We make welding equipment and sell it through dealers to small sheet-metal and frame shops. They want fibre-laser seams without a large robot cell, so we need a six-axis welding robot arm on its own pedestal.

1. Volume: 400 a year.
2. Reach 1,444 mm from the base axis to the wrist centre. The work lies about 750 mm above the floor, with the head upright over it.
3. Payload 6 kg at the tool flange, centred up to 80 mm beyond its face and 80 mm off its axis.
4. Speeds, from base to tool: 171, 171, 210, 450, 450 and 480°/s.
5. The base turns at least 300° in all, and the wrist bends at least 100° each way.
6. Repeatability ±0.1 mm.
7. It carries the wire-fed laser head (2.6 kg) and wire feeder (5.9 kg) that we buy in, and spools of 300 x 103 mm with a 52 mm bore. The head's process hose is 42 mm across and must follow every wrist pose without pulling.
8. Tool face: 62 h7 spigot, eight M4 on 56 mm, 4 mm dowel. Dealers' own stands take four M16 on a 260 mm square.
9. Our cabinet supplies 220 V drives, 3,650 W of motors in all.
10. Foot within 460 mm square; 300 kg at most, complete.
11. The arm stays put when power fails. An overrun of the first three axes must not ruin a main part.
12. Workshop air with grinding dust and spatter.
13. A dealer's fitter changes motors and worn drive parts on site. The axis positions must survive switching off, and any service of what keeps them.

We have machining, sheet-metal, welding and assembly shops, and regular suppliers of castings, forgings, mouldings, gears, heat treatment, coatings, cables and electronics.

# The design

**From the seam back to the shoulder**

I start at the seam. The head's nozzle ends 380 mm below the wrist centre, so work at 750 mm puts the wrist at 1,130 mm. An arm reaches farthest level with its shoulder. With the shoulder (J2) 450 above the base face, a 660 pedestal puts it at 1,110, and almost the whole reach is usable at table height.

The reach divides into 155 from the base axis to J2, 615 of lower arm, and a forearm 640 long whose axis lies 210 above the elbow (J3): 155 + 615 + √(640² + 210²) = 1,444. The wrist bends about 73° to keep the head upright there.

J2 at full stretch is the hard load case. With estimated masses it holds, in N m: payload 87, wrist 44, forearm 94, elbow with its drives 132, lower arm 88, feeder and hose post about 60. That makes about 505, and the hose adds perhaps 30. A 1.5 kW motor gives 7.2 × 105 × 0.8 = 605 N m through a cycloidal reducer rated at 600, so I need no balancer.

The alternative is to put J2 on the base axis. The lower arm then grows to 770, the torque rises to about 630 N m before the hose, and the reducer is too small. The forward offset stays.

J3 needs about 130 N m and gets 2.4 × 105 × 0.8 = 202 from 750 W. Both motors sit on their reducers' axes.

**A wrist with little to spare**

At J5 the payload's lever is √(180² + 80²) = 197 mm, or 11.6 N m. The wrist's own weight adds 1.7. A 100 W motor, a 20:25 belt and a 50:1 strain wave unit give 0.32 × 62.5 × 0.7 = 14 N m.

That settles where the J6 motor goes. On the tool axis below J5, a 98 mm motor, a 35 mm reducer and a 13 mm flange put the tool face 146 mm from J5. With the motor elsewhere it is at 100. The extra 46 mm costs 2.5 N m, and J5 has 0.7 to spare. Raised through J5, the motor would close the hollow tool axis, which I keep open for leads. So both wrist motors lie across the forearm under its roof. J6 is driven by a belt to a shaft on the J5 axis, a mitre pair, a short upright shaft and a 30:66 gear pair into a hollow 30:1 strain wave unit. I rate J6 at 10 N m; the payload asks for 4.7.

The gears stand ahead of the reducer, which divides their play. At the beam, 167 mm off the J6 axis, it is (0.08/26.4 + 0.08/8/2.2)/30 × 167 = 0.04 mm.

J4 rolls the forearm: 200 W, a 50:90 belt and 30:1 give 24 N m against 13.3 from payload and wrist.

**Harness inside, hose outside**

The base turns ±170°, so the motor leads should rise through its middle. J1 therefore gets a hollow reducer, with its 1 kW motor beside the axis on a 26:84 gear pair. The fixed tube has a 44 bore for a 30 mm bundle. A motor on the axis would be simpler, but it would drive the harness outside, where it must wrap round the base.

The process hose can't take the same way. A 42 hose and a 30 bundle side by side need 72, and the reducer's bore is 57. The hose climbs outside the lower arm, gripped once, loops behind the elbow and slides through a smooth guide on a post. The farthest wrist poses need an estimated 1,240 mm between post and head, where 990 lies at rest. The loop supplies the difference and its weight draws it back.

The harness has 0.84 m to twist in at J1, about 200° a metre, and 0.62 m at J4, about 240°. I specify torsion cable for 360°. The wrist leads cross J4 in a fixed tube of 50 bore, which keeps them off the fast hollow shaft.

**Castings, and what they ask for**

The lower arm is a closed box with leads inside, which can't be milled from solid. Welded links would need many jigs and would move under the torch. At 400 a year, sand casting suits all six links; a die-casting tool is too much for that number. Base, turret and lower arm are ductile iron, for stiffness. Elbow, forearm and wrist are A356-T6, because every kilogram there loads J2.

Casting asks for 1 to 2° of draft, 3 mm of stock on machined faces and openings to hold the cores. In the lower arm those openings later pass the harness and give access to its clip. Both its joint faces are milled in one set-up, so J2 and J3 stay parallel.

Each link is centred on its reducer by a pilot and clocked by a diamond pin (two at J5), which is free toward the axis and so doesn't fight the pilot. At J4 to J6 the pin is pressed into the bare link, to keep the press force out of the strain wave unit's bearing.

Most brackets, the lids and the motor plates are cut from steel; the head's bracket and the covers are aluminium. Shafts are turned; the pinions and the sleeve under a small seal are also hardened. A bent rail on the turret also carries a pierced ring plate.

The pedestal is a 219 x 6 pipe with four ribs between plates. If J2 brakes at its 1,500 N m peak with the arm upright, the inertia also pushes about 1.65 kN sideways at 1.11 m: 3.3 kN m at the floor. Stiffness decides the section. The ribs run the full height, and their four sections of about 90 x 9.5, centred 154 mm out, nearly triple the stiffness of the pipe alone. The top is faced after welding. The robot's weight resists only 250 × 9.81 × 0.205 = 0.5 kN m, so the anchors must hold it. If it tips over the plate's edge, two of them pull at 383 mm: 3.3 / (2 × 0.383) = 4.3 kN each, with the weight left out. M16 rods 60 long would leave 23 mm for the concrete and let it tip. These are 165 long and sit 105 deep in injection mortar; the model shows the 60 above the floor. At a cautious bond of 3 N/mm² each holds π × 16 × 105 × 3 = 15.8 kN. That takes sound concrete at least 150 thick; for any other floor the depth is worked out anew.

**When an axis runs on**

J1 to J3 each have a 14 mm pin in a polyurethane sleeve. Loaded 10 mm above its root, at a yield of 650 MPa, it bends at 14³/6 × 650/10 = 30 kN. At J1 that is 3.7 kN m, well above the drive's 1 kN m peak, so only an impact bends it, and a pin is replaced more easily than a casting. J2's rear stop is a separate block on two hardened dowels, which leaves the turret's deck open to the mill.

**Building and servicing it**

Turret, J1 reducer and base are joined upside down on the bench, then set on the pedestal. J2 and the lower arm follow. The elbow is built on the bench with both its drives. Then come forearm, wrist and belts, and last the welding equipment.

Each belt slides on together with its two pulleys, and its motor plate has slots for tension. The brakes sit in the motors, so with a motor or belt off the arm can drop on the fitter. He first hangs elbow and forearm from the hoist that set the robot up, in a two-leg sling with adjustable legs that is to come with the robot, but isn't in the model yet. It is rated 1 t, and all that J2 carries weighs about 80 kg. For the drives of J4 to J6 he also ties the head to the same hook. The encoder battery sits on its own lid at the rear of the base. Its board has two battery sockets, each behind a diode, so a second pack goes in before the first is unplugged. Motors, reducers, belts, bearings, seals, head, feeder and spool hub are bought.

**Against the brief**

1. 400 a year: the processes suit it; not costed.
2. Reach: met, 1,444 mm.
3. Payload: met at rest, where J5's motor holds it with 13.3/62.5 = 0.21 of its 0.32 N m. Lifting isn't shown: J5 is closest, 13.3 of 14 N m, on an estimated weight and efficiency and without the hose's pull, which must be measured. Full acceleration is to be tested.
4. Speeds: the motors' top speeds allow them. J1 turns its motor at 28.5 × 105.1 = 2,996 of 3,000 rpm and J2 much the same, so neither has a margin. Under load they are to be tested: lifting at full stretch and full speed, J2 needs 535 × 2.98 / 0.8 = 2.0 kW from a 1.5 kW motor, which it can give only briefly. Its torque and heating at that speed must first be worked out from its curve.
5. Angles: met for the bare arm, 340° and ±120°. With the head on, J6 must turn half round before the wrist bends upward, or the head meets the forearm.
6. Repeatability: to be tested. Play in the J1 gear pair alone is 0.16/63/32.54 × 1,444 = 0.11 mm in all at full reach, over half of the band. The reducers' lost motion has to be added before release.
7. Head, feeder and spool: met; the head's 2.6 kg are within the 6, and about 167 mm off J6's axis they ask it for 4.3 N m, less than the payload's 4.7; J2's sum includes the feeder, and the hub is 51 x 103. Hose travel: to be tested, above all at the ends of J1's turn, where the hose wraps round the base.
8. Tool face and base pattern: met, 62 h7, eight M4 on 56 and a 4 H7 hole; four M16 on 260.
9. Supply: met, exactly 3,650 W.
10. Foot: met, 410 mm. Mass: about 250 kg by estimate, to be weighed.
11. Every motor has a brake that closes without power. Holding and overrun are to be tested.
12. Dust: covers close the belts and lip seals guard the grease; to be tested. Spatter: not shown; leads and hose hang partly bare, and need jackets proved against it or a cover.
13. Switching off: met, the battery lasts 8,500 mAh / 0.2 mA = 42,500 h. Battery: the change with a second pack is to be tested. Motors and belts: to be tried by a fitter. J1's reducer is bolted from under the base, so the robot must leave its pedestal; a way to do that on site is still to be found. A motor change loses the position. Spots lined up by eye to 0.3 mm on J1's drum would leave the wrist 0.3 × 1,444/145 = 3 mm off at full reach, so a setting pin goes through both links of every axis, J5 at 90° and the others at zero. How closely the pins restore a taught seam is to be tested.

Three weak spots stay open. The head meets the forearm if J6 turns alone past about 130°, so the cell's program must keep it clear; the angles to bar must be settled before release. The six J5 output screws hold about 6 × 4 kN × 0.15 × 8.75 mm = 31.5 N m by friction against a 34 N m peak, and two pins take the rest, but only once the joint has slipped through their 0.02 mm of play. J5's current limit must be set below the grip, or the joint made to grip harder. The third is a need still missed: the feeder passes only 11 mm beside the lower arm, where it can crush a hand. For teaching the beam stays off, I limit the tool to 250 mm/s, and the arm moves only while a three-position switch on the pendant is held halfway: a hand that lets go or clenches stops it. For work it needs a laser-proof enclosure whose door stops drives and beam; that costs floor space. Its size, its walls and the circuit of its door have yet to be worked out.

**An arm that can still crush**

The model that follows has no enclosure, and that holds up its release.

design.py (build123d, millimetres) builds the pieces and their assembly, and ends with product, the parts list, where each made piece names the folder of its shop programs. Its other words: bodies: what moves as one, the first standing still; joins: how the copies of a body hold; joints: a tree, each at 0 in the pose drawn; couples: gears, screws, belts and cables; cables: drawn only; order: each copy with the way it comes from, and how far; show: about six seconds of the product at work; stands: false if it is held, hung or bolted down; mounted: what a wall, door or bench holds; yearly: how many are made in a year; spec: the ratings, loads, sizes and flows of such a product; drives: what moves each axis; tools: tool points with their payload. Part 1 of 6:

FILE: design.py
"""Six-axis hollow-wrist welding arm, 1444 mm reach and 6 kg payload, with laser head, wire feeder and spool arm, on its pedestal."""

import functools
import math
from bisect import bisect
from collections import defaultdict, namedtuple
from itertools import accumulate

from build123d import *


# ---------------------------------------------------------------- axes and pose
PEDESTAL_H = 660
SHOULDER_X, SHOULDER_Z = -155, 450  # J2 from J1 and from the base face
ARM_L = 615  # J2 to J3
ELBOW_Z = 210  # J3 to the J4 line
FOREARM_L = 640  # J3 to the wrist centre, along J4
FLANGE_Z = -100  # wrist centre to the tool face
POSE = {"J1": 0, "J2": -6, "J3": 9, "J4": 0, "J5": 87, "J6": 0}  # positive is forward and down
# Limits of the bare arm; within them the cell's program keeps the head clear of forearm, ring plate and floor.
LIMITS = {"J1": (-170, 170), "J2": (-60, 150), "J3": (-90, 80), "J4": (-150, 150), "J5": (-120, 120), "J6": (-360, 360)}

# ---------------------------------------------------------------- shop standards
STOCK = 3  # machining stock on castings
CAST_ROOM = 4.5  # beside a face that stays as cast
DRAFT = math.tan(math.radians(2))
LEAD = 0.5  # lead-in chamfer
PILOT_PLAY = 0.04  # comes off every spigot that is slid into a bore
PRESS = 0.02  # interference of large inner rings: m5
SNUG, LIGHT = 0.012, 0.006  # of fixed outer rings: N6; of small inner rings: k5
PIN_OVER, REAMED_UNDER = 0.012, 0.02  # a dowel pin is m6, and is pressed into a hole from an undersize reamer
SLIP = 0.01  # comes off a small shaft that its wheels and rings are slid onto: g6
FLOAT = 0.2  # to each side of an outer ring whose shaft is located by a reducer
PITCH = {3: 0.5, 4: 0.7, 5: 0.8, 6: 1, 8: 1.25, 10: 1.5, 12: 1.75, 16: 2}
CLEAR = {3: 3.4, 4: 4.5, 5: 5.5, 6: 6.6, 8: 9, 10: 11, 12: 13.5, 16: 18}
HEAD = {3: 5.5, 4: 7, 5: 8.5, 6: 10, 8: 13, 10: 16, 12: 18, 16: 24}  # ISO 4762
KEY_AF = {3: 2.5, 4: 3, 5: 4, 6: 5, 8: 6, 10: 8, 12: 10, 16: 14}
POINT = math.tan(math.radians(20))  # 140 degree drill point
THIN, SHEET, PLATE = 1.9, 3.04, 4.76  # stock sheet
WAYS = {"+X": (1, 0, 0), "-X": (-1, 0, 0), "+Y": (0, 1, 0), "-Y": (0, -1, 0), "+Z": (0, 0, 1), "-Z": (0, 0, -1)}
PLUG_M, PLUG_PITCH, PLUG_L = 10, 1, 8  # grease plugs, DIN 906
CORD, GROOVE_W, GROOVE_DEPTH = 2, 2.7, 1.6  # all O-rings are squeezed by a fifth
# Stops: an overrun squeezes the polyurethane sleeve, then bends the tough pin at about 30 kN, which spares the castings.
STOP_PIN_D, STOP_PIN_L, STOP_PIN_IN, BUFFER_H, BUFFER_D = 14, 52, 30, 20, {"J1": 18, "J2": 36, "J3": 30}
# Zeros: a setting pin goes through both links of every joint, with J5 at 90 degrees and the others at 0.
ZERO_PIN_D, WRIST_ZERO_PIN_D = 8, 4
# Rubber-lined P-clips, each as tight as its packed bundle: bundle, width of the band, band with its lining, screw.
Clip = namedtuple("Clip", "d w wall screw")
TRUNK_CLIP, ARM_CLIP, CELL_CLIP, CLIP_LEGS = Clip(30, 15, 2.8, 6), Clip(22, 12, 2.3, 5), Clip(26, 12, 2.3, 4), 2
J4_CLIP, WRIST_CLIP = Clip(11, 12, 2.3, 4), Clip(13, 12, 2.3, 4)


# ---------------------------------------------------------------- places
def facing(way, at=(0, 0, 0)):
    """The plane through a point that looks the given way."""
    return Plane(origin=at, x_dir=(0, 1, 0) if way[1] == "X" else (1, 0, 0), z_dir=WAYS[way])


def spot(axis, u, v, height):
    """A point from its two coordinates across an axis and its height along it."""
    return {"X": (height, u, v), "Y": (u, height, v), "Z": (u, v, height)}[axis[-1]]


def polar(r, angle, centre=(0, 0)):
    return centre[0] + r * math.cos(math.radians(angle)), centre[1] + r * math.sin(math.radians(angle))


def circle(pcd, count, start=0, centre=(0, 0)):
    """A bolt circle."""
    return [polar(pcd / 2, start + 360 * k / count, centre) for k in range(count)]


def clip_rise(clip):
    """From the face that a clip is screwed to, to the middle of its bundle."""
    return clip.d / 2 + clip.wall


def clip_reach(clip):
    """From the middle of the bundle to the screw."""
    return clip_rise(clip) + clip.screw


def corners(w, h, centre=(0, 0)):
    return [(centre[0] + a * w / 2, centre[1] + b * h / 2) for a, b in ((-1, -1), (1, -1), (1, 1), (-1, 1))]


def oblong(u0, u1, v0, v1, r):
    """The outline of a rectangle with round corners."""
    return [(u0, v0, r), (u1, v0, r), (u1, v1, r), (u0, v1, r)]


def sector(r0, r1, a0, a1, centre=(0, 0), r=5):
    """The outline of a lug between two radii and two angles."""
    return [(*polar(radius, angle, centre), r) for radius, angle in ((r0, a0), (r1, a0), (r1, a1), (r0, a1))]


def arc_slot(r, w, a0, a1):
    """The outline of a slot w wide with round ends, whose middle runs on a radius between two angles."""
    step = (a1 - a0) / 4
    side = lambda radius: [(*polar(radius / math.cos(math.radians(step / 2)), a0 + (k + 0.5) * step), radius) for k in range(4)]
    end = lambda angle, way: [(*polar(w / 2, angle + 90 * way, polar(r + out * way * w / 2, angle)), w / 2) for out in (1, -1)]
    return side(r + w / 2) + end(a1, 1) + side(r - w / 2)[::-1] + end(a0, -1)


# ---------------------------------------------------------------- outlines and bodies
def bends(outline, inset=0):
    """An outline of (u, v, radius) corners, counter-clockwise, moved in by inset: for each corner its first, middle and last point and its signed radius."""
    out = []
    for before, here, after in zip(outline[-1:] + outline[:-1], outline, outline[1:] + outline[:1]):
        p = Vector(*here[:2])
        a, b = (p - Vector(*before[:2])).normalized(), (Vector(*after[:2]) - p).normalized()
        turn = math.atan2(a.cross(b).Z, a.dot(b))
        left = Vector(-a.Y - b.Y, a.X + b.X).normalized()
        p += left * (inset / math.cos(turn / 2))
        r = here[2] if len(here) > 2 else 0
        r = max(r - math.copysign(1, turn) * inset, 0) if r else 0
        reach = r * abs(math.tan(turn / 2))
        crown = p + left * math.copysign(r / math.cos(turn / 2) - r, turn)
        out.append((*((q.X, q.Y) for q in (p - a * reach, crown, p + b * reach)), math.copysign(r, turn)))
    return out


def contour(outline, axis="Z", height=0, inset=0):
    """The outline as a wire across an axis."""
    parts, edges = bends(outline, inset), []
    for (*arc, r), following in zip(parts, parts[1:] + parts[:1]):
        if r:
            edges.append(Edge.make_three_point_arc(*(spot(axis, *p, height) for p in arc)))
        if math.dist(arc[2], following[0]) > 1e-6:
            edges.append(Edge.make_line(spot(axis, *arc[2], height), spot(axis, *following[0], height)))
    return Wire(edges)


def slab(outline, axis, low, high, inset=0):
    """The outline drawn straight along an axis."""
    return Solid.extrude(Face(contour(outline, axis, low, inset)), Vector(spot(axis, 0, 0, high - low)))


def drafted(outline, axis, low, high, parting=0, edge=0, draft=DRAFT):
    """A cast block: the outline lies at the parting and tapers to both ends, whose edges may be rounded."""
    levels = [low, *([parting] if low < parting < high else []), high]
    block = Solid.make_loft([contour(outline, axis, h, abs(h - parting) * draft) for h in levels], ruled=True)
    ends = [e for e in block.edges() for h in (low, high) if h != parting and all(abs(tuple(e @ t)["XYZ".index(axis)] - h) < 1e-4 for t in (0, 0.5, 1))]
    return block.fillet(edge, ends) if edge else block


def section_of(profile):
    """Half a round piece from (diameter, height, radius) corners; a negative radius is a chamfer."""
    points = []
    for before, (d, z, *edge), after in zip(profile[-1:] + profile[:-1], profile, profile[1:] + profile[:1]):
        p = Vector(d / 2, z)
        if edge and edge[0] < 0:
            points += [tuple(p - (Vector(q[0] / 2, q[1]) - p).normalized() * edge[0])[:2] for q in (before, after)]
        else:
            points.append((p.X, p.Y, *edge))
    return Face(contour(points, "Y"))


def turned(profile, axis="Z", centre=(0, 0)):
    """A round body about an axis; heights are measured along that axis."""
    return facing("+" + axis, spot(axis, *centre, 0)) * Solid.revolve(section_of(profile), 360, Axis.Z)


def rod(d, axis, low, high, centre=(0, 0)):
    return Solid.make_cylinder(d / 2, high - low, facing("+" + axis, spot(axis, *centre, low)))


def peg(d, axis, low, high, centre=(0, 0), parting=0, edge=0):
    """A cast round boss along the pull, d across at the parting."""
    side = [(d - 2 * DRAFT * abs(h - parting), h, edge * (h != parting)) for h in (low, *([parting] if low < parting < high else []), high)]
    return turned([(0, low), *side, (0, high)], axis, centre)


def barrel(d, axis, low, high, centre=(0, 0)):
    """A cast cylinder that lies in the parting y = 0: its ends rise toward the parting."""
    r, rise = d / 2 + 1, (d / 2 + 1) * DRAFT * 0.6
    rhomb = [(low, -r), (high, -r), (high + rise, 0), (high, r), (low, r), (low - rise, 0)]
    wedge = slab(rhomb, "Z", centre[1] - r, centre[1] + r) if axis == "X" else slab([(y, z) for z, y in rhomb[::-1]], "X", centre[0] - r, centre[0] + r)
    return (rod(d, axis, low - 2 * rise, high + 2 * rise, centre) & wedge).solid()


def section(x, y0, y1, z0, z1, n, mid, slope):
    """The outline across X at x: y0 to y1 wide at height mid, z0 to z1 high. n: 2 an ellipse, 6 nearly square, above and below mid."""
    y, half, edges = (y0 + y1) / 2, (y1 - y0) / 2, []
    for high, power in zip((z1 - mid, z0 - mid), n):
        lean = min(slope * abs(high), 0.6 * half)
        turns = [k * math.pi / 200 for k in range(201)]
        rise = [abs(math.sin(t)) ** (2 / power) if 0 < k < 200 else 0 for k, t in enumerate(turns)]
        fine = [Vector(x, y + (half - lean * r) * math.copysign(abs(math.cos(t)) ** (2 / power), math.cos(t)), mid + high * r) for t, r in zip(turns, rise)]
        run = [0, *accumulate((b - a).length for a, b in zip(fine, fine[1:]))]
        spots = [(bisect(run, s := run[-1] * k / 12) - 1, s) for k in range(1, 12)]
        points = [fine[0], *(fine[i] + (fine[i + 1] - fine[i]) * ((s - run[i]) / (run[i + 1] - run[i])) for i, s in spots), fine[-1]]
        ways = [Vector(0, -lean, way * high).normalized() * (run[-1] / 12) for way in (1, -1)]
        edges.append(Edge.make_spline(points, ways, parameters=list(range(13)), scale=False))
    return Wire(edges)


def closing(row, depth):
    """Rows that close an end as a barrel about the pull."""
    x, y0, y1, z0, z1, n, mid = row
    y, out = (y0 + y1) / 2, []
    for f in (0.12, 0.2, 0.3, 0.4, 0.5, 0.6, 0.7, 0.8, 0.87, 0.93, 0.97, 0.99, 1):
        fz = 1 - (1 - f) ** 4 * 1.3
        out.append((x + depth * (1 - math.sqrt(1 - f * f)), y + (y0 - y) * f, y + (y1 - y) * f, mid + (z0 - mid) * fz, mid + (z1 - mid) * fz, n, mid))
    return out


def even(rows):
    """Rows at even steps, on curves that pass through the given ones and never overshoot them."""
    flat = [(*r[:5], *(r[5] if isinstance(r[5], tuple) else (r[5], r[5])), r[6]) for r in rows]
    steps = [math.hypot(b[0] - a[0], max(abs(v - u) for u, v in zip(a[1:5], b[1:5]))) for a, b in zip(flat, flat[1:])]
    rates = [[(v - u) / h for u, v in zip(a, b)] for a, b, h in zip(flat, flat[1:], steps)]
    slopes = [rates[0], *([2 * p * q / (p + q) if p * q > 0 else 0 for p, q in zip(a, b)] for a, b in zip(rates, rates[1:])), rates[-1]]
    out, count = [], min(max(round(sum(steps) / 18), 14), 44)
    for i in range(count):
        s, k = i * sum(steps) / (count - 1), 0
        while k < len(steps) - 1 and s > steps[k]:
            s, k = s - steps[k], k + 1
        t, h = s / steps[k], steps[k]
        r = [(1 + 2 * t) * (1 - t) ** 2 * a + t * (1 - t) ** 2 * h * p + t * t * (3 - 2 * t) * b + t * t * (t - 1) * h * q
             for a, b, p, q in zip(flat[k], flat[k + 1], slopes[k], slopes[k + 1])]
        out.append((*r[:5], (r[5], r[6]), r[7]))
    return out


def sculpted(rows, at, mid=0, wall=0, start=0, end=0):
    """A smooth link through rows (station, front, back, near, far, fullness), parted at mid. start, end: radius of a round end. With wall: the room inside."""
    rows = [(*r, mid) for r in rows]
    if wall:
        ends = [(rows[max(k - 1, 0)], rows[min(k + 1, len(rows) - 1)]) for k in range(len(rows))]
        rows = [(r[0], *(r[i] + wall * math.hypot(1, (b[i] - a[i]) / (b[0] - a[0])) * (1 if i % 2 else -1) for i in range(1, 5)), *r[5:])
                for r, (a, b) in zip(rows, ends)]
    rows = (closing(rows[0], start) if start else rows[:1]) + rows[1:-1] + (closing(rows[-1], -end)[::-1] if end else rows[-1:])
    rows = even(rows)
    near = [(rows[max(k - 1, 0)], rows[min(k + 1, len(rows) - 1)]) for k in range(len(rows))]
    steep = [min(math.hypot(1, max(abs(b[1] - a[1]), abs(b[2] - a[2])) / (b[0] - a[0])), 4) for a, b in near]
    return Solid.make_loft([at * section(*r, DRAFT * 0.75 * s) for r, s in zip(rows, steep)])


UPRIGHT = Plane(origin=(0, 0, 0), x_dir=(0, 0, 1), z_dir=(0, 1, 0))  # stations along z, front to back along x, near to far along y

# ---------------------------------------------------------------- machined features
# Each is named by the way that its face looks, that face's height along its axis, and its places across the axis.
Cut = namedtuple("Cut", "name kind way level places d depth more")


def face(name, way, level, w, h, centre=(0, 0), stock=7):
    """An open flat, milled right across."""
    return Cut(name, "face", way, level, [centre], (w, h), stock, {})


def pocket(name, way, level, outline, depth, open_end=False):
    """A flat with walls; level is its floor. One with an open end, at its first corner, is face milled."""
    return Cut(name, "pocket", way, level, [(0, 0)], outline, depth, {"open": open_end, "cored": False})


def walls(name, way, level, outline, depth):
    """The walls of a cored opening, milled to size; level is where the cut ends."""
    return Cut(name, "pocket", way, level, [(0, 0)], outline, depth, {"open": False, "cored": True})


def seat(name, way, level, d, places=((0, 0),), stock=6, cored=0):
    """A round flat; level is its floor."""
    return Cut(name, "seat", way, level, list(places), d, stock, {"cored": cored})


def back_face(name, way, level, d, bore_d, stock=4):
    """A round flat on the far side of a wall, cut through the wall's bore."""
    return Cut(name, "back", way, level, [(0, 0)], d, stock, {"bore": bore_d})


def bore(name, way, level, d, depth, centre=(0, 0), cored=0, fit=True):
    """A bore from its mouth at level; one that fits has a lead-in."""
    return Cut(name, "bore", way, level, [centre], d, depth, {"cored": cored, "fit": fit})


def lead_in(name, way, level, d, wide, angle):
    """A cone at a bore's other mouth, for a seal that goes in there: its width, and its angle to the axis."""
    return Cut(name, "lead", way, level, [(0, 0)], d, wide / math.tan(math.radians(angle)), {"wide": wide, "angle": angle})


def drill(name, way, level, places, d, depth, flat=False):
    return Cut(name, "drill", way, level, list(places), d, depth, {"flat": flat})


def ream(name, way, level, places, d, depth):
    return Cut(name, "ream", way, level, list(places), d, depth, {"drill": round(d - 0.2, 1) if d < 13 else round(d) - 0.5, "deep": depth + 1})


def tap(name, way, level, places, m, depth, pitch=None, deep=None):
    """Threads depth deep, drilled three pitches deeper."""
    pitch = pitch or PITCH[m]
    return Cut(name, "tap", way, level, list(places), m, depth, {"pitch": pitch, "drill": round(m - pitch + 0.01, 1), "deep": deep or depth + 3 * pitch})


def removed(cuts):
    """The metal that the features take away."""
    out = []
    for c in cuts:
        axis, up = c.way[1], 1 if c.way[0] == "+" else -1
        if c.kind in ("face", "pocket"):
            shape = corners(*c.d, c.places[0]) if c.kind == "face" else c.d
            out.append(slab(shape, axis, *sorted((c.level, c.level + up * c.depth))))
            continue
        if c.kind == "seat":
            side = [(0, c.depth), (c.d, c.depth), (c.d, 0), (0, 0)]
        elif c.kind == "bore":
            lead = [(c.d + 2 * LEAD, 0), (c.d, -LEAD)] if c.more["fit"] else [(c.d, 0)]
            side = [(0, 0), *lead, (c.d, -c.depth), (0, -c.depth)]
        elif c.kind == "lead":
            side = [(0, 0), (c.d + 2 * c.more["wide"], 0), (c.d, -c.depth), (0, -c.depth)]
        elif c.kind == "back":
            side = [(0, 0), (c.d, 0), (c.d, -c.depth), (0, -c.depth)]
        elif c.kind == "drill":
            side = [(0, 0), (c.d, 0), (c.d, -c.depth), (0, -c.depth - c.d / 2 * POINT * (not c.more["flat"]))]
        else:
            d, deep = c.more["drill"], c.more["deep"]
            side = [(0, 0), (c.d, 0), (c.d, -c.depth), (d, -c.depth), (d, -deep), (0, -deep - d / 2 * POINT)]
        tool = turned(side)
        out += [tool.moved(facing(c.way, spot(axis, *p, c.level)).location) for p in c.places]
    return out


def machine(cuts):
    """Takes the features off the piece that is being built."""
    holes = [c for c in cuts if c.kind in ("drill", "ream", "tap") and not c.more.get("flat")]
    for some in [*([c] for c in cuts if c not in holes), holes]:
        add(removed(some), mode=Mode.SUBTRACT, clean=False)


# ---------------------------------------------------------------- bought drive units
# Servo motors: square flange, length with brake and encoder, spigot, bolt circle and screw, shaft, and the thread in its end.
Servo = namedtuple("Servo", "name frame length flange spigot pcd screw shaft reach end kg")
J1_MOTOR = Servo("AC servo motor 110 frame, 220 V, 1 kW, 4.8 N m at 2000 rpm, 3000 at most, 5 A, 24 V brake, absolute encoder",
                 110, 152, 12, 95, 130, 8, 19, 40, 6, 6.2)
J2_MOTOR = Servo("AC servo motor 130 frame, 220 V, 1.5 kW, 7.2 N m at 2000 rpm, 3000 at most, 7.5 A, 24 V brake, absolute encoder",
                 130, 160, 13, 110, 145, 8, 22, 50, 6, 8.6)
J3_MOTOR = Servo("AC servo motor 110 frame, 220 V, 750 W, 2.4 N m at 3000 rpm, 4000 at most, 4 A, 24 V brake, absolute encoder",
                 110, 137, 12, 95, 130, 8, 19, 40, 6, 4.8)
J4_MOTOR = Servo("AC servo motor 60 frame, 220 V, 200 W, 0.64 N m at 3000 rpm, 5000 at most, 1.6 A, 24 V brake, absolute encoder",
                 60, 108, 7, 50, 70, 4, 11, 23, 4, 1.3)
WRIST_MOTOR = Servo("AC servo motor 40 frame, 220 V, 100 W, 0.32 N m at 3000 rpm, 5000 at most, 1.1 A, 24 V brake, absolute encoder",
                    40, 98, 5, 30, 46, 3, 8, 20, 4, 0.6)
SPIGOT_H = 2.5  # of all motors
STATOR_END, BRAKE_END = 0.56, 0.8  # as parts of a motor's length
# Reducers: flange and its bolt circle, body, how far body and carrier reach behind the seat, output face and its bolt circle, bore.
Reducer = namedtuple("Reducer", "name flange thick pcd count screw body pilot back out out_d out_pcd out_count out_screw bore")
J1_GEAR = Reducer("hollow cycloidal reducer 50C, 32.54 to 1, 490 N m, bore 57", 222, 18, 206, 12, 8, 182, 14, 14, 48, 140, 114, 9, 10, 57)
J2_GEAR = Reducer("cycloidal reducer 60N, 105 to 1, 600 N m", 184, 18, 169, 16, 8, 152, 18, 33, 34, 124, 98, 12, 10, 37)
J3_GEAR = Reducer("cycloidal reducer 25N, 105 to 1, 245 N m", 133, 14, 123, 16, 5, 113, 16, 28, 32, 94, 72, 9, 8, 32)
J4_GEAR = Reducer("strain wave reducer, large-bore unit 32, 30 to 1, 30 N m, bore 55", 134, 10, 123, 12, 5, 110, 38, 38, 26, 100, 84, 12, 5, 55)
J5_GEAR = Reducer("strain wave reducer, flat unit 20 with input shaft, 50 to 1, 17 N m, 39 at peak", 74, 6, 67, 8, 3, 60, 24, 9, 28, 48, 17.5, 6, 4, 8)
J6_GEAR = Reducer("strain wave reducer, large-bore unit 25, 30 to 1, 15 N m, 30 at peak, bore 41", 93, 6, 86, 8, 3, 79, 22, 22, 13, 66, 52, 8, 3, 41)
J1_RATIO, J2_RATIO, J3_RATIO, J4_RATIO, J5_RATIO, J6_RATIO = 32.54, 105, 105, 30, 50, 30
# A pilot centres each link on its reducer, and a diamond pin clocks it: its head bears only along the circle, and is free toward the axis.
# Diameter, length, depth to which it is pressed, play of its head, and whether it is pressed into the link, which spares a strain wave unit's bearing.
Dowel = namedtuple("Dowel", "d length sunk play in_link")
CARRIER_PIN, LINK_PIN, FLANGE_PIN = Dowel(6, 16, 8, 0.03, False), Dowel(5, 12, 6.5, 0.02, True), Dowel(3, 8, 4.5, 0.02, True)
DIAMOND_LAND, DIAMOND_FLANK = 0.2, 30  # width of each land as a part of the diameter; angle of the relief
DOWELS = {J1_GEAR: CARRIER_PIN, J2_GEAR: CARRIER_PIN, J3_GEAR: CARRIER_PIN, J4_GEAR: LINK_PIN, J5_GEAR: LINK_PIN, J6_GEAR: FLANGE_PIN}
J5_DOWEL_PCD = 34
J1_MODULE, J1_PINION_Z, J1_WHEEL_Z = 1.5, 26, 84
J6_MODULE, J6_PINION_Z, J6_WHEEL_Z = 0.8, 30, 66
MITRE_Z, MITRE_BACK, MITRE_BORE = 16, 16, 6  # module 1
# Lip seals and ball bearings: bore, outside, width.
J1_SEAL, TUBE_SEAL, J2_SEAL, J3_SEAL = (45, 62, 8), (50, 62, 7), (35, 52, 7), (30, 47, 7)
J6_SEAL, SLEEVE_SEAL, CROSS_SEAL = (70, 80, 4), (40, 50, 4), (10, 14, 3)
J1_BEARING, J4_BEARING, J5_BEARING, B688 = (65, 85, 10), (60, 78, 10), (40, 52, 7), (8, 16, 5)
# 3GT belts: teeth of the driving pulley, the driven pulley and the belt; width.
Belt = namedtuple("Belt", "small large teeth width")
J4_BELT, J5_BELT, J6_BELT = Belt(50, 90, 135, 9), Belt(20, 25, 200, 6), Belt(22, 20, 237, 6)
BELT_PITCH = 3


def pitch_radius(teeth):
    return teeth * BELT_PITCH / (2 * math.pi)


def span(belt):
    """The distance between the pulleys of a taut belt."""
    r1, r2, c = pitch_radius(belt.small), pitch_radius(belt.large), belt.teeth * BELT_PITCH / 2
    for _ in range(20):
        a = math.asin((r1 - r2) / c)
        c = (belt.teeth * BELT_PITCH - r1 * (math.pi + 2 * a) - r2 * (math.pi - 2 * a)) / (2 * math.cos(a))
    return c


def flange_holes(unit, centre=(0, 0)):
    return circle(unit.pcd, unit.count, 180 / unit.count, centre)


def output_holes(unit, centre=(0, 0)):
    if unit == J6_GEAR:  # between the tool's threads; two places are left to dowels
        return [p for k, p in enumerate(circle(unit.out_pcd, unit.out_count, 22.5, centre)) if k % 4 != 1]
    return circle(unit.out_pcd, unit.out_count, 90, centre)


def output_dowels(unit, centre=(0, 0)):
    if unit == J5_GEAR:
        return circle(J5_DOWEL_PCD, 2, 0, centre)
    return [polar(unit.out_pcd / 2, 247.5 if unit == J6_GEAR else 90 + 180 / unit.out_count, centre)]


def dowel_holes(name, way, level, unit, centre=(0, 0), depth=None):
    pin = DOWELS[unit]
    d, deep = (pin.d - REAMED_UNDER, pin.sunk) if pin.in_link else (pin.d, pin.length - pin.sunk + 1)
    return ream(name, way, level, output_dowels(unit, centre), d, depth or deep)


def motor_holes(motor, centre=(0, 0), turn=0):
    return circle(motor.pcd, 4, 45 + turn, centre)


def cap_middle(motor):
    """From a motor's face to the middle of its encoder cap, where a socket stands."""
    return motor.length * (1 + BRAKE_END) / 2


def stop_pin(name, way, level, place):
    return ream(name, way, level, [place], STOP_PIN_D - REAMED_UNDER, STOP_PIN_IN)


# ---------------------------------------------------------------- base, from the middle of its underside
BASE_PLATE, BASE_PLATE_T, BASE_BOLTS = 310, 22, corners(260, 260)
BASE_DOWELS, DOWEL_IN = [(-92, -138), (92, 138)], 13
DRUM_D, DRUM_H, BASE_WALL = 290, 149, 10
BOX_X, BOX_W, BOX_H = 252, 216, 132
BOX_SCREWS = [(y, z) for y in (-92, 0, 92) for z in (10, 120)]
BOX_WINDOW, BOX_RIM = oblong(-86, 86, 17, 113, 10), 16  # milled, so that sockets and battery pass on every casting
BATTERY_Z = 39  # the middle of the battery lid
BATTERY_LID_SCREWS = [(y, BATTERY_Z) for y in (-94, 94)]
DECK_Z, CARRIER_Z = 86, 104  # underside of the deck and the seat of the J1 carrier
TUBE_PILOT, TUBE_SCREWS = 56, circle(72, 3, 60)
J1_STOP_R, J1_POST_Z = 125, DRUM_H
J1_ZERO_AT = (-75, 131)  # outside the drum: an ear on the turret over a post on the base
BASE_CLIP_X, BASE_CLIP_Z, BASE_EARTH_AT = 108, 70, polar(62, -10)
BASE_CLIP_SCREW = (BASE_CLIP_X, -clip_reach(TRUNK_CLIP))
BASE_DRAINS = [drill("drains of the reducer's well", "+Z", DECK_Z + 13, circle(210, 4, 25), 6.6, 15)]
# Grease goes in at the far side of the base, up through the J1 reducer, and out at the turret's deck
J1_PORT_AT, J1_PORT_D, J1_PORT_RING, J1_PORT_Z, J1_PORT_Y = polar(57, 70), 6, 8, DECK_Z + 6, 143
BASE_SIDE_HOLES = [tap("J1 grease inlet", "+Y", J1_PORT_Y + 1.5, [(J1_PORT_AT[0], J1_PORT_Z)], PLUG_M, 12, PLUG_PITCH, 89)]
BASE_CUTS = [
    face("underside", "-Z", 0, 440, 330, (45, 0)),
    seat("seat of the carrier screws", "-Z", DECK_Z - 2, 150, cored=46),
    bore("mouth of the cable tube's pilot", "-Z", DECK_Z - 2, TUBE_PILOT - 1, 6, cored=46, fit=False),
    lead_in("that mouth", "-Z", DECK_Z - 2, TUBE_PILOT, 1.2, 30),
    seat("seat of the harness clip", "-Z", BASE_CLIP_Z, 28, [BASE_CLIP_SCREW], 4),
    tap("harness clip", "-Z", BASE_CLIP_Z, [BASE_CLIP_SCREW], TRUNK_CLIP.screw, 12),
    tap("earth screw", "-Z", DECK_Z - 2, [BASE_EARTH_AT], 4, 7),
    drill("carrier screws", "-Z", DECK_Z - 2, output_holes(J1_GEAR), CLEAR[10], 28),
    tap("cable tube screws", "-Z", DECK_Z - 2, TUBE_SCREWS, 5, 12),
    drill("base bolts", "-Z", 0, BASE_BOLTS, CLEAR[16], BASE_PLATE_T + 1),
    ream("dowels", "-Z", 0, BASE_DOWELS, 12, BASE_PLATE_T + 1),
    seat("top of the carrier pad", "+Z", CARRIER_Z + 4, 176, cored=46),
    bore("carrier pilot", "+Z", CARRIER_Z + 4, J1_GEAR.out_d, 4, cored=46),
    bore("pilot of the cable tube", "+Z", CARRIER_Z, TUBE_PILOT, 22, cored=46),
    seat("seat of the grease port's O-ring", "+Z", CARRIER_Z - GROOVE_DEPTH, J1_PORT_RING + 2 * CORD + 0.5, [J1_PORT_AT], GROOVE_DEPTH + 1),
    drill("J1 grease port", "+Z", CARRIER_Z - GROOVE_DEPTH, [J1_PORT_AT], J1_PORT_D, CARRIER_Z - GROOVE_DEPTH - J1_PORT_Z + 2),
    dowel_holes("J1 dowel", "+Z", CARRIER_Z, J1_GEAR),
    drill("bolt seats", "+Z", BASE_PLATE_T + 1, BASE_BOLTS, 34, 3, flat=True),
    stop_pin("J1 stop pin", "+Z", J1_POST_Z, (-J1_STOP_R, 0)),
    ream("J1 zero", "+Z", DRUM_H, [J1_ZERO_AT], ZERO_PIN_D, 20),
    face("connector face", "+X", BOX_X, 270, 160, (0, 65), 10),
    walls("window of the connector box", "+X", BOX_X - BOX_RIM - 1, BOX_WINDOW, BOX_RIM + 1),
    tap("screws of connector plate and battery lid", "+X", BOX_X, BOX_SCREWS + BATTERY_LID_SCREWS, 5, 9),
]


def port_rib():
    """The deck is thicker along the grease inlet."""
    return oblong(J1_PORT_AT[0] - 10, J1_PORT_AT[0] + 10, J1_PORT_AT[1] + 10, J1_PORT_Y - 4, 3)


@functools.cache
def base_body():
    """The outside of the base casting, with its stock."""
    half, inner = BASE_PLATE / 2, DRUM_D - 2 * BASE_WALL
    with BuildPart() as body:
        add(drafted(oblong(-half, half, -half, half, 26), "Z", -STOCK, BASE_PLATE_T, -STOCK, 3))
        add(peg(DRUM_D + 6, "Z", 0, DRUM_H, edge=3))
        add(drafted(oblong(60, BOX_X + 5.5, -BOX_W / 2 - 2, BOX_W / 2 + 2, 10), "Z", -STOCK, BOX_H, -STOCK, 6, DRAFT * 0.6))
        add(drafted(oblong(J1_ZERO_AT[0] - 13, J1_ZERO_AT[0] + 13, 100, 146, 5), "Z", -STOCK, DRUM_H, -STOCK, draft=DRAFT * 0.6))  # post of the setting pin
        add(turned([(0, DECK_Z + 12), (inner - 8, DECK_Z + 12, 5), (inner - 4, DRUM_H + 1), (0, DRUM_H + 1)]), mode=Mode.SUBTRACT)  # well of the reducer
        add(peg(162, "Z", DECK_Z, CARRIER_Z + 4 + STOCK, parting=DECK_Z))
        add(drafted(oblong(-J1_STOP_R - 13, -J1_STOP_R + 12.5, -26, 26, 4), "Z", DECK_Z, J1_POST_Z, DECK_Z, draft=DRAFT * 0.6))  # lug of the stop pin
        add(drafted(port_rib(), "Z", DECK_Z, J1_PORT_Z + 10, DECK_Z))
    return body.part


@functools.cache
def base_core():
    """The room under the deck and in the connector box, with its prints."""
    inner = DRUM_D - 2 * BASE_WALL
    with BuildPart() as core:
        add(turned([(0, -35), (inner, -35), (inner + 3, -STOCK), (inner - 3, DECK_Z, 6), (150, DECK_Z),
                    (142, DECK_Z - 2 - STOCK), (48, DECK_Z - 2 - STOCK), (45, CARRIER_Z + 30), (0, CARRIER_Z + 30)]))
        for angle in (60, 120, 180, 240, 300):  # ribs under the deck
            add(Rot(0, 0, angle) * slab([(80, DECK_Z + 1), (80, DECK_Z - 8), (140, 35), (140, DECK_Z + 1)], "Y", -4.5, 4.5), mode=Mode.SUBTRACT)
        add(slab(port_rib(), "Z", J1_PORT_Z - 10, DECK_Z + 1), mode=Mode.SUBTRACT)
        add(slab(oblong(-70, 70, 12, DECK_Z - 6, 10), "X", 90, 170))
        add(slab(oblong(-BOX_W / 2 + 10, BOX_W / 2 - 10, 9, BOX_H - 9, 8), "X", 156, BOX_X - BOX_RIM))
        add(slab(BOX_WINDOW, "X", BOX_X - 20, BOX_X + 20, STOCK))
        add(peg(24, "Z", BASE_CLIP_Z - STOCK, DECK_Z + 1, BASE_CLIP_SCREW, DECK_Z + 1), mode=Mode.SUBTRACT)
        add(drafted(oblong(BOX_X + 1, BOX_X + 50, -94, 94, 8), "Z", -STOCK, 116, -STOCK,
                    draft=DRAFT * 0.6) & slab(corners(100, 300, (BOX_X + 52, 0)), "Z", -10, 130))
    return core.part


def make_base():
    with BuildPart() as base:
        add(base_body())
        add(base_core(), mode=Mode.SUBTRACT)
        machine(BASE_DRAINS + BASE_CUTS + BASE_SIDE_HOLES)
    return base.part


# ---------------------------------------------------------------- turret, from the same origin as the base
SKIRT_Z, TURRET_DECK_Z, J1_MOTOR_Z = 152, 215, 220
J1_MOTOR_AT = (0, J1_MODULE * (J1_PINION_Z + J1_WHEEL_Z) / 2)
J1_TEETH_Z, J1_BEARING_Z, GEAR_ROOM_Z = (179, 192), 195, 198
J2_AT, SHOULDER_D, J2_MOTOR_Y, J2_SEAT_Y = (SHOULDER_X, SHOULDER_Z), 198, -40, 12
TURRET_WALL, TURRET_BACK_X = 9, -62
# height, front, back, near side, far side, fullness (far, near)
TURRET_ROWS = [(196, -139, 139, -139, 139, 2), (218, -143, 137, -139, 130, 2), (250, -166, 118, -134, 90, (2, 2.2)), (290, -195, 85, -119, 42, (2.4, 2.5)),
               (330, -221, 45, -99, 17, (3, 2.8)), (376, -240, -12, -73, 11, (4, 3)), (432, -247, -60, -46, 10, (4, 3.4))]
SHROUD_RIM = [(-262, 412), (-222, 372), (22, 219)]  # the slanted edge that the J2 motor looks over
FOOT_PAD_Y, FOOT_BOLTS = -156, [(-23, 176), (67, 176)]
FOOT_RELIEF, FOOT_RELIEF_Y = oblong(0, 79, 164, 193, 8), (-133, -95)  # cores out the pad's deep end from the buffer's track
REAR_BOX_X, REAR_BOX_W, REAR_BOX_Z = 222, 148, (157, 240)
REAR_BOX_SIDE = 15  # its side walls feed the lid's rim as it freezes
REAR_BOX_SCREWS = corners(122, 62, (0, sum(REAR_BOX_Z) / 2))
# The J1 buffer runs in a milled track with 3 to each side; the lug between the track's ends is the stop
J1_TRACK_W, J1_TRACK_DEPTH, J1_LUG_W = BUFFER_D["J1"] + 6, 23, 18
J1_TRACK_END = math.degrees(math.asin((J1_LUG_W + J1_TRACK_W) / 2 / J1_STOP_R))
J1_TRACK = arc_slot(J1_STOP_R, J1_TRACK_W, J1_TRACK_END, 360 - J1_TRACK_END)
J2_STOP_R, J2_BUFFER_ANGLE = 128, 79
J2_LUG_ANGLES, J2_LUG_R, J2_LUG_Y = (238, 255), (104, 146), (-22, 38)  # the forward stop
# The rear stop is dowelled and bolted on, to leave the deck open to the mill. Its two hardened dowels stand far apart, one over the other:
# when the stop pin bends, each takes under 30 kN of the 100 kN that it bears, and each screw 11 kN
STOP_BLOCK_X, STOP_BLOCK_Z = SHOULDER_X + SHOULDER_D / 2 - 3, (SHOULDER_Z - 70, SHOULDER_Z + 20)
STOP_BLOCK_SCREWS, STOP_BLOCK_DOWELS = [(y, SHOULDER_Z - 30) for y in (-29, -1)], [(-15, SHOULDER_Z + z) for z in (6, -56)]
HARD_DOWEL_D, HARD_DOWEL_L, HARD_DOWEL_IN = 12, 50, 24
STOP_PAD = oblong(STOP_BLOCK_X - 30, STOP_BLOCK_X + STOCK + 1, STOP_BLOCK_Z[0] - 2, STOP_BLOCK_Z[1] + 2, 4)
J2_ZERO_R, J2_ZERO_Y = 110, (-8, J2_SEAT_Y - 2)  # an ear on top of the hub
HARNESS_SCREWS = [(-43, -16), (-43, 8)]
J1_PLUG_AT, J2_PLUG_AT = (44, -30), (SHOULDER_X, -18)
DECK_DRAINS = [drill("drains of the deck", "+Z", TURRET_DECK_Z, [polar(J1_STOP_R, a) for a in (-52, 52)], 6.6, 16)]
HARNESS_THREADS = [tap("harness bracket screws", "+Z", J1_MOTOR_Z, HARNESS_SCREWS, 5, 8.5)]
TURRET_CUTS = [
    face("underside", "-Z", SKIRT_Z, 300, 300, stock=8),
    bore("J1 case pilot", "-Z", SKIRT_Z, J1_GEAR.body, J1_GEAR.pilot + 2, cored=174),
    bore("bearing of the centre gear", "-Z", GEAR_ROOM_Z, J1_BEARING[1], J1_BEARING_Z + J1_BEARING[2] - GEAR_ROOM_Z),  # H7: the outer ring slides in
    bore("shoulder of that bearing", "-Z", J1_BEARING_Z + J1_BEARING[2], 79, 1, fit=False),
    walls("track of the J1 buffer", "-Z", SKIRT_Z + J1_TRACK_DEPTH, J1_TRACK, J1_TRACK_DEPTH),
    tap("J1 case screws", "-Z", SKIRT_Z, flange_holes(J1_GEAR), 8, 15),
    pocket("J1 motor face", "+Z", J1_MOTOR_Z, [(66, 220, 31.5), (-55.5, 220, 31.5), (-55.5, -50, 31.5), (66, -50, 31.5)], 9, open_end=True),
    bore("J1 motor pilot", "+Z", J1_MOTOR_Z, J1_MOTOR.spigot, 4, J1_MOTOR_AT),
    bore("J1 pinion seal", "+Z", J1_MOTOR_Z - 4, J1_SEAL[1], J1_SEAL[2], J1_MOTOR_AT),
    drill("room for the J1 pinion", "+Z", J1_MOTOR_Z - 12, [J1_MOTOR_AT], 47, 41, flat=True),
    bore("cable tube seal", "+Z", J1_MOTOR_Z, TUBE_SEAL[1], TUBE_SEAL[2]),
    bore("way of the cable tube", "+Z", J1_MOTOR_Z - TUBE_SEAL[2], 53, 9, fit=False),
    tap("J1 motor screws", "+Z", J1_MOTOR_Z, motor_holes(J1_MOTOR, J1_MOTOR_AT), J1_MOTOR.screw, 10),
    tap("J1 grease outlet", "+Z", J1_MOTOR_Z, [J1_PLUG_AT], PLUG_M, 10, PLUG_PITCH, 26),
    tap("J2 grease inlet", "+Z", SHOULDER_Z + SHOULDER_D / 2 + 0.5, [J2_PLUG_AT], PLUG_M, 12, PLUG_PITCH, 38),
    seat("J2 case face", "+Y", J2_SEAT_Y, SHOULDER_D + 6, [J2_AT], 5, cored=110),
    bore("J2 case pilot", "+Y", J2_SEAT_Y, J2_GEAR.body, J2_GEAR.pilot + 2, J2_AT, cored=110),
    bore("room for the J2 carrier", "+Y", J2_SEAT_Y - J2_GEAR.pilot - 2, J2_GEAR.out_d + 4, 16, J2_AT, fit=False),
    tap("J2 case screws", "+Y", J2_SEAT_Y, flange_holes(J2_GEAR, J2_AT), 8, 15),
    ream("J2 zero", "+Y", J2_ZERO_Y[1], [polar(J2_ZERO_R, 90, J2_AT)], ZERO_PIN_D, J2_ZERO_Y[1] - J2_ZERO_Y[0] + 1),
    ream("J1 zero", "-Z", SKIRT_Z + 1, [J1_ZERO_AT], ZERO_PIN_D, 20),
    seat("J2 motor face", "-Y", J2_MOTOR_Y, 182, [J2_AT], 8),
    bore("J2 motor pilot", "-Y", J2_MOTOR_Y, J2_MOTOR.spigot, 4, J2_AT),
    bore("J2 seal", "-Y", J2_MOTOR_Y + 4, J2_SEAL[1], J2_SEAL[2], J2_AT),
    bore("way of the J2 input gear", "-Y", J2_MOTOR_Y + 11, 40, 7, J2_AT, fit=False),
    tap("J2 motor screws", "-Y", J2_MOTOR_Y, motor_holes(J2_MOTOR, J2_AT), 8, 14),
    face("pad of the spool arm's foot", "-Y", FOOT_PAD_Y, 150, 60, (22, 178)),
    tap("foot screws", "-Y", FOOT_PAD_Y, FOOT_BOLTS, 8, 13),
    face("face of the rear box", "+X", REAR_BOX_X, 170, 110, (0, 198), 8),
    face("seat of the stop block", "+X", STOP_BLOCK_X, 80, 116, (-14, sum(STOP_BLOCK_Z) / 2), 5),
    tap("stop block screws", "+X", STOP_BLOCK_X, STOP_BLOCK_SCREWS, 8, 15, deep=17),
    ream("stop block dowels", "+X", STOP_BLOCK_X, STOP_BLOCK_DOWELS, HARD_DOWEL_D - REAMED_UNDER, HARD_DOWEL_IN + 1),
    tap("rear lid screws", "+X", REAR_BOX_X, REAR_BOX_SCREWS, 4, 8),
]


@functools.cache
def turret_body():
    """The outside of the turret casting, with its stock."""
    with BuildPart() as cone:
        add(sculpted(TURRET_ROWS, UPRIGHT))
        add(drafted([*SHROUD_RIM, (22, 205), (200, 205), (200, 480), (-262, 480)], "Y", -160, J2_MOTOR_Y - 2, -160), mode=Mode.SUBTRACT)
        add(drafted([(TURRET_BACK_X - 6, 200), (200, 200), (200, 480), (TURRET_BACK_X - 6, 480)], "Y", 0, 160, 160), mode=Mode.SUBTRACT)
        add(drafted([(TURRET_BACK_X - 2, 200), (200, 200), (200, 480), (TURRET_BACK_X - 2, 480)], "Y", J2_MOTOR_Y - 6, 0, J2_MOTOR_Y - 6), mode=Mode.SUBTRACT)
    with BuildPart() as body:
        add(barrel(DRUM_D, "Z", SKIRT_Z - STOCK, TURRET_DECK_Z - 1))
        add(cone.part)
        add(peg(SHOULDER_D, "Y", J2_MOTOR_Y - STOCK, J2_SEAT_Y + STOCK, J2_AT, edge=4))
        pad = drafted(oblong(TURRET_BACK_X - 10, 62, 200, J1_MOTOR_Z + 8, 2.9), "Y", -48, 146, draft=0.0185)
        add(pad & rod(DRUM_D - 2, "Z", 190, 240))
        add(drafted(oblong(-46, 90, SKIRT_Z + 1, 204, 10), "Y", FOOT_PAD_Y - STOCK, -100, -100))
        add(drafted(oblong(J1_ZERO_AT[0] - 12, J1_ZERO_AT[0] + 12, SKIRT_Z + 1, SKIRT_Z + 21, 3), "Y", 90, 143, 90))  # ear of the setting pin
        add(drafted(oblong(122, REAR_BOX_X + 6, *REAR_BOX_Z, 9), "Y", -REAR_BOX_W / 2, REAR_BOX_W / 2, edge=5))
        add(drafted(sector(85, J2_LUG_R[1], *J2_LUG_ANGLES, J2_AT), "Y", J2_LUG_Y[0], J2_SEAT_Y - 2, edge=2))
        add(drafted(sector(*J2_LUG_R, *J2_LUG_ANGLES, J2_AT), "Y", 0, J2_LUG_Y[1], edge=2))
        add(drafted(STOP_PAD, "Y", J2_MOTOR_Y - 2, J2_SEAT_Y - 1))
        add(drafted(oblong(SHOULDER_X - 11, SHOULDER_X + 11, SHOULDER_Z + 80, SHOULDER_Z + J2_ZERO_R + 11, 10), "Y", *J2_ZERO_Y))
    return body.part


@functools.cache
def turret_cores():
    """The gear room with the relief round it, the inside of the shroud, the rear box and the room of the J2 reducer, each with its print."""
    with BuildPart() as under:
        add(barrel(272, "Z", 120, SKIRT_Z - 10))
        add(turned([(0, 135), (175, 135), (175, GEAR_ROOM_Z, 5), (0, GEAR_ROOM_Z)]))
        inner, outer = (2 * J1_STOP_R + side * (J1_TRACK_W - 2 * STOCK) for side in (-1, 1))
        add(turned([(inner, 135), (outer, 135), (outer, 201, 6), (inner, 201, 6)]))
        add(drafted(FOOT_RELIEF, "Y", *FOOT_RELIEF_Y, FOOT_RELIEF_Y[1], 4) - rod(2 * J1_STOP_R, "Z", SKIRT_Z, TURRET_DECK_Z))
        add(slab(corners(34, J1_LUG_W + 2 * STOCK, (J1_STOP_R, 0)), "Z", SKIRT_Z - STOCK, 210), mode=Mode.SUBTRACT)  # J1 stop lug
    with BuildPart() as shroud:
        add(sculpted(TURRET_ROWS, UPRIGHT, wall=TURRET_WALL))
        add(slab(corners(600, 600), "Z", 150, J1_MOTOR_Z + 7), mode=Mode.SUBTRACT)
        add(rod(SHOULDER_D + 4, "Y", J2_MOTOR_Y - 4, 30, J2_AT), mode=Mode.SUBTRACT)
        add(slab([(-300, 392), (200, 392), (200, 480), (-300, 480)], "Y", -100, 100), mode=Mode.SUBTRACT)
        add(slab(sector(85, J2_LUG_R[1] + 4, J2_LUG_ANGLES[0] - 4, J2_LUG_ANGLES[1] + 2, J2_AT), "Y", J2_LUG_Y[0], 30), mode=Mode.SUBTRACT)
        add(slab(STOP_PAD, "Y", -38, J2_SEAT_Y), mode=Mode.SUBTRACT)  # solid round the stop block's lower dowel
        inside, outside = TURRET_BACK_X - 14, TURRET_BACK_X - 2
        add(slab([(inside, -38), (outside, -38), (outside, 0), (200, 0), (200, 150), (inside, 150)], "Z", 200, 480), mode=Mode.SUBTRACT)  # back wall
    with BuildPart() as box:
        half, floor, roof = REAR_BOX_W / 2 - REAR_BOX_SIDE, REAR_BOX_Z[0] + TURRET_WALL, REAR_BOX_Z[1] - TURRET_WALL
        add(slab(oblong(-54, 54, floor, roof, 10), "X", 146, REAR_BOX_X + 12))
        add(slab(oblong(-half, half, floor, roof, 6), "X", 146, REAR_BOX_X - 16))
        add(drafted(oblong(REAR_BOX_X + 7, REAR_BOX_X + 40, REAR_BOX_Z[0] + 6, REAR_BOX_Z[1] - 6, 5), "Y", -58, 58))
    return under.part, shroud.part, box.part, peg(120, "Y", J2_SEAT_Y - 33, J2_SEAT_Y + 45, J2_AT, J2_SEAT_Y + 5)

def make_turret():
    with BuildPart() as turret:
        add(turret_body())
        for core in turret_cores():
            add(core, mode=Mode.SUBTRACT)
        machine(DECK_DRAINS + TURRET_CUTS + HARNESS_THREADS)
    return turret.part


# ---------------------------------------------------------------- lower arm, from the J2 axis
ARM_PARTING, ARM_WALL, J3_AT = 88, 7, (0, ARM_L)
J2_OUT_Y, J3_MOTOR_Y, J3_SEAT_Y = J2_SEAT_Y + J2_GEAR.out, 2, 46
J3_OUT_Y = J3_SEAT_Y + J3_GEAR.out
# height, front, back, near side, far side, fullness
ARM_ROWS = [(-97, -97, 97, 44, 108, 5), (40, -88, 92, 44, 108, 5), (95, -62, 86, 45, 109, 5),
            (171, -26, 87, 50, 111, 5), (255, -2, 93, 56, 114, 5), (340, 13, 100, 61, 116, 5),
            (400, 15, 102, 65, 118, 5), (465, 5, 97, 70, 120, 5), (530, -22, 86, 75, 122, 5), (580, -58, 75, 76, 123, 5), (ARM_L + 68, -68, 68, 76, 123, 5)]
ARM_HOLES, ARM_HOLE_D = [(42, 248), (56, 432)], 44  # in the near side
ARM_WINDOWS = [(34, 170), (58, 382)]  # for the harness, in the far side
# DIN 3015-1 clamps of the process hose: group, bore, radius of its mouths, length, height of a half, places and length of the screws.
# The one on the lower arm grips the hose; the one on the elbow's post is a size wider and smooth, and the hose slides through it.
HoseClamp = namedtuple("HoseClamp", "group bore mouth length half screws screw_l")
HOSE_D, HOSE_CLAMP_W, CLAMP_COVER_T = 42, 30, 3
HOSE_CLAMP, HOSE_GUIDE = HoseClamp(5, HOSE_D, 0, 71, 29, [(0, -26), (0, 26)], 70), HoseClamp(6, 48.3, 3, 86, 33, [(0, -33), (0, 33)], 80)
CLAMP_PAD_Y, CLAMP_SCREWS, ARM_CLAMP_AT = 124, [(-1, 272), (-1, 308)], (-14, 245)
ARM_CLAMP_SCREWS = [(ARM_CLAMP_AT[0] + v, ARM_CLAMP_AT[1]) for _, v in HOSE_CLAMP.screws]
ARM_CLIP_Y, ARM_CLIP_SCREW = 104, (ARM_HOLES[0][0] - 8, ARM_HOLES[0][1])  # inside the far wall, reached through the near side
ARM_CLIP_AT = (ARM_CLIP_SCREW[0] + clip_reach(ARM_CLIP), ARM_CLIP_SCREW[1])
ARM_GATE_Z = -98  # the gate is milled off a small pad under the J2 hub
J3_STOP_R, J3_BUFFER_ANGLE, J3_ZERO_ANGLE = 84, 280, 307
J3_LUG_ANGLES, J3_LUG_R, J3_LUG_Y = (162, 190), (71, 98), 68  # the stop on the elbow that the forearm's weight runs against
J2_BUFFER_AT, J3_BUFFER_AT = polar(J2_STOP_R, J2_BUFFER_ANGLE), polar(J3_STOP_R, J3_BUFFER_ANGLE, J3_AT)
J2_BOLT_Y, J3_BOLT_Y = J2_OUT_Y + 20, J3_OUT_Y + 18
ARM_LIFTING_HOLES = [drill("lifting holes", "+Y", 126, [(-18, 112), (52, 524)], 8.5, 84)]
ARM_CLIP_THREAD = [tap("harness clip", "-Y", ARM_CLIP_Y, [ARM_CLIP_SCREW], ARM_CLIP.screw, 10)]
ARM_CUTS = [
    seat("J2 face", "-Y", J2_OUT_Y - 5, 186, stock=5),
    seat("J2 buffer seat", "-Y", J2_OUT_Y - 5, BUFFER_D["J2"] + 16, [J2_BUFFER_AT], 5),
    bore("J2 carrier pilot", "-Y", J2_OUT_Y - 5, J2_GEAR.out_d, 5),
    drill("J2 carrier screws", "-Y", J2_OUT_Y, output_holes(J2_GEAR), CLEAR[10], 25),
    dowel_holes("J2 dowel", "-Y", J2_OUT_Y, J2_GEAR),
    ream("J2 zero", "-Y", J2_OUT_Y - 5, [polar(J2_ZERO_R, 90)], ZERO_PIN_D, 20),
    stop_pin("J2 stop pin", "-Y", J2_OUT_Y - 5, J2_BUFFER_AT),
    seat("J3 face", "-Y", J3_OUT_Y - 5, 132, [J3_AT], 5),
    seat("J3 buffer seat", "-Y", J3_OUT_Y - 5, BUFFER_D["J3"] + 14, [J3_BUFFER_AT], 5),
    bore("J3 carrier pilot", "-Y", J3_OUT_Y - 5, J3_GEAR.out_d, 5, J3_AT),
    drill("J3 carrier screws", "-Y", J3_OUT_Y, output_holes(J3_GEAR, J3_AT), CLEAR[8], 23),
    dowel_holes("J3 dowel", "-Y", J3_OUT_Y, J3_GEAR, J3_AT),
    ream("J3 zero", "-Y", J3_OUT_Y - 5, [polar(J3_STOP_R, J3_ZERO_ANGLE, J3_AT)], ZERO_PIN_D, CLAMP_PAD_Y - J3_OUT_Y + 3.5),
    stop_pin("J3 stop pin", "-Y", J3_OUT_Y - 5, J3_BUFFER_AT),
    seat("seat of the harness clip", "-Y", ARM_CLIP_Y, 18, [ARM_CLIP_SCREW], 4),
    seat("seat of the J2 screws", "+Y", J2_BOLT_Y, 118, stock=5),
    seat("rim of the J2 hub, level with the clamp pad", "+Y", CLAMP_PAD_Y, 164, stock=4, cored=136),
    seat("rim of the J3 hub", "+Y", CLAMP_PAD_Y, 126, [J3_AT], 4, cored=96),
    seat("seat of the J3 screws", "+Y", J3_BOLT_Y, 88, [J3_AT], 5),
    tap("J2 grease outlet", "+Y", J2_BOLT_Y, [(0, 0)], PLUG_M, 10, PLUG_PITCH, 22),
    tap("J3 grease outlet", "+Y", J3_BOLT_Y, [J3_AT], PLUG_M, 10, PLUG_PITCH, 20),
    pocket("clamp pad", "+Y", CLAMP_PAD_Y, oblong(-32, 72, 200, 352, 10), 5),
    pocket("gate pad", "+Y", ARM_PARTING - 16, oblong(-40, 40, -122, ARM_GATE_Z, 10), 32),
    tap("clamp screws", "+Y", CLAMP_PAD_Y, CLAMP_SCREWS, 6, 12),
    drill("room for the tip of a hose clamp screw", "+Y", CLAMP_PAD_Y, ARM_CLAMP_SCREWS[1:], 9, 5),
]


@functools.cache
def lower_arm_body():
    """The outside of the lower arm casting, with its stock."""
    with BuildPart() as body:
        add(sculpted(ARM_ROWS, UPRIGHT, ARM_PARTING, start=97, end=68))
        add(drafted(oblong(-20, 20, ARM_GATE_Z - 2, -85, 3), "Y", ARM_PARTING - 11, ARM_PARTING + 11, ARM_PARTING))
        add(peg(178, "Y", J2_OUT_Y - 5 - STOCK, 80, parting=80))
        add(peg(124, "Y", J3_OUT_Y - 5 - STOCK, 86, J3_AT, 86))
        add([peg(d, "Y", 100, CLAMP_PAD_Y + STOCK, at, 100) for d, at in ((160, (0, 0)), (122, J3_AT))])  # rims round the screws
        add(peg(BUFFER_D["J2"] + 10, "Y", J2_OUT_Y - 5 - STOCK, 62, J2_BUFFER_AT, 62))
        add(peg(BUFFER_D["J3"] + 8, "Y", J3_OUT_Y - 5 - STOCK, 94, J3_BUFFER_AT, 94))
        add(drafted([(-17, 215, 8), (10, 215, 8), (56, 255, 8), (56, 338, 8), (18, 338, 8), (-15, 318, 14)], "Y", 66, CLAMP_PAD_Y + STOCK, ARM_PARTING, 5))
        add(turned([(0, J3_BOLT_Y + STOCK), (98, J3_BOLT_Y + STOCK, 4), (102, 130), (0, 130)], "Y", J3_AT),
            mode=Mode.SUBTRACT)  # well of the screw heads
    return body.part


def window(x, z):
    return oblong(x - 19, x + 19, z - 24, z + 50, 18)


@functools.cache
def lower_arm_cores():
    """The hollow of the lower arm, carried by prints through its holes and windows, and the well of the J2 screws."""
    rows = [(142, -40, 86, 48, 110, 5), *ARM_ROWS[3:8], (510, -12, 90, 73, 121, 5)]
    with BuildPart() as core:
        add(sculpted(rows, UPRIGHT, ARM_PARTING, ARM_WALL))
        for at in ARM_HOLES:
            add(peg(ARM_HOLE_D + 2, "Y", 30, ARM_PARTING, at, ARM_PARTING))
        for at in ARM_WINDOWS:
            add(drafted(window(*at), "Y", ARM_PARTING, 145, ARM_PARTING))
        add(peg(15, "Y", ARM_CLIP_Y - STOCK, 115, ARM_CLIP_SCREW, 115), mode=Mode.SUBTRACT)
    return core.part, turned([(0, J2_BOLT_Y + STOCK), (134, J2_BOLT_Y + STOCK, 6), (142, ARM_PARTING), (138, 145), (0, 145)], "Y")


def make_lower_arm():
    with BuildPart() as arm:
        add(lower_arm_body())
        for core in lower_arm_cores():
            add(core, mode=Mode.SUBTRACT)
        machine(ARM_LIFTING_HOLES + ARM_CUTS + ARM_CLIP_THREAD)
    return arm.part


# ---------------------------------------------------------------- elbow housing, from the J3 axis
J4_AT, BARREL_D, BARREL_FRONT, BARREL_REAR, J4_SEAT_X = (0, ELBOW_Z), 148, -250, -56, -228
BULKHEAD_X = -86  # its rear face
J4_MOTOR_AT = (span(J4_BELT), ELBOW_Z)
BULGE_Y, BULGE_H = 142, 114
ELBOW_HUB_D, ELBOW_WALL, STRUT_ANGLE = 156, 7, 135
STRUT = Plane(origin=(0, 0, 0), x_dir=spot("Y", *polar(1, STRUT_ANGLE), 0), z_dir=(0, 1, 0))
# way from J3, lower edge, upper edge, near side, far side, fullness
STRUT_ROWS = [(-24, -64, 50, -12, 34, 3.5), (14, -73, 58, -36, 39, 3.5), (60, -82, 52, -54, 42, 3.5),
              (110, -80, 28, -58, 44, 3.5), (160, -80, 25, -58, 45, 3.5),
              (215, -79, 45, -56, 48, 3.2), (262, -70, 50, -48, 46, 3), (292, -40, 30, -34, 34, 2.6)]
FEEDER_PAD_X, FEEDER_PAD_SCREWS = 80, corners(26, 28, (27, 46))
POST_AT, POST_PAD_Z = (-90, 0), 289
POST_SCREWS = corners(54, 54, POST_AT)
J4_PLATE_SCREWS = corners(40, 76, J4_MOTOR_AT)
J4_WINDOW = [(*p, 6) for p in corners(67, 64, J4_MOTOR_AT)]  # the motor passes the bulkhead here
REAR_OUTLINE = [(-74, ELBOW_Z - 74, 73), (28, ELBOW_Z - 74, 60), (62, ELBOW_Z - 56, 40), (BULGE_Y - 1, ELBOW_Z - 54, 18),
                (BULGE_Y - 1, ELBOW_Z + 54, 18), (62, ELBOW_Z + 56, 40), (28, ELBOW_Z + 74, 60), (-74, ELBOW_Z + 74, 73)]
REAR_SCREWS = [*(polar(67, a, J4_AT) for a in (90, 150, 210, 270)), (72, ELBOW_Z - 50), (72, ELBOW_Z + 50), (135, ELBOW_Z - 30), (135, ELBOW_Z + 30)]
J3_PLUG_AT, J3_PLUG_Z = (18, 22), -72  # clear of the motor's screws
J4_SOCKET_AT, J4_GROMMET_Z = (BULKHEAD_X - cap_middle(J4_MOTOR), J4_MOTOR_AT[0]), ELBOW_Z - BULGE_H / 2 + 2
J4_GROMMET_AT, J4_GROMMET_D = (-172, J4_MOTOR_AT[0]), 54  # a hand hole to the plug's coupling
J4_CLIP_AT = (BULKHEAD_X - 9, J4_MOTOR_AT[0])
J4_CLIP_SCREW = (J4_CLIP_AT[0], J4_CLIP_AT[1] - clip_reach(J4_CLIP))
J3_ZERO_AT = polar(J3_STOP_R, J3_ZERO_ANGLE)
J4_ZERO_R, J4_EAR = 86, 20  # ears on top of barrel and forearm: height of the setting pin over the J4 line, and their length
J4_RETAINERS = circle(J4_BEARING[1] + 8, 3, 60, J4_AT)
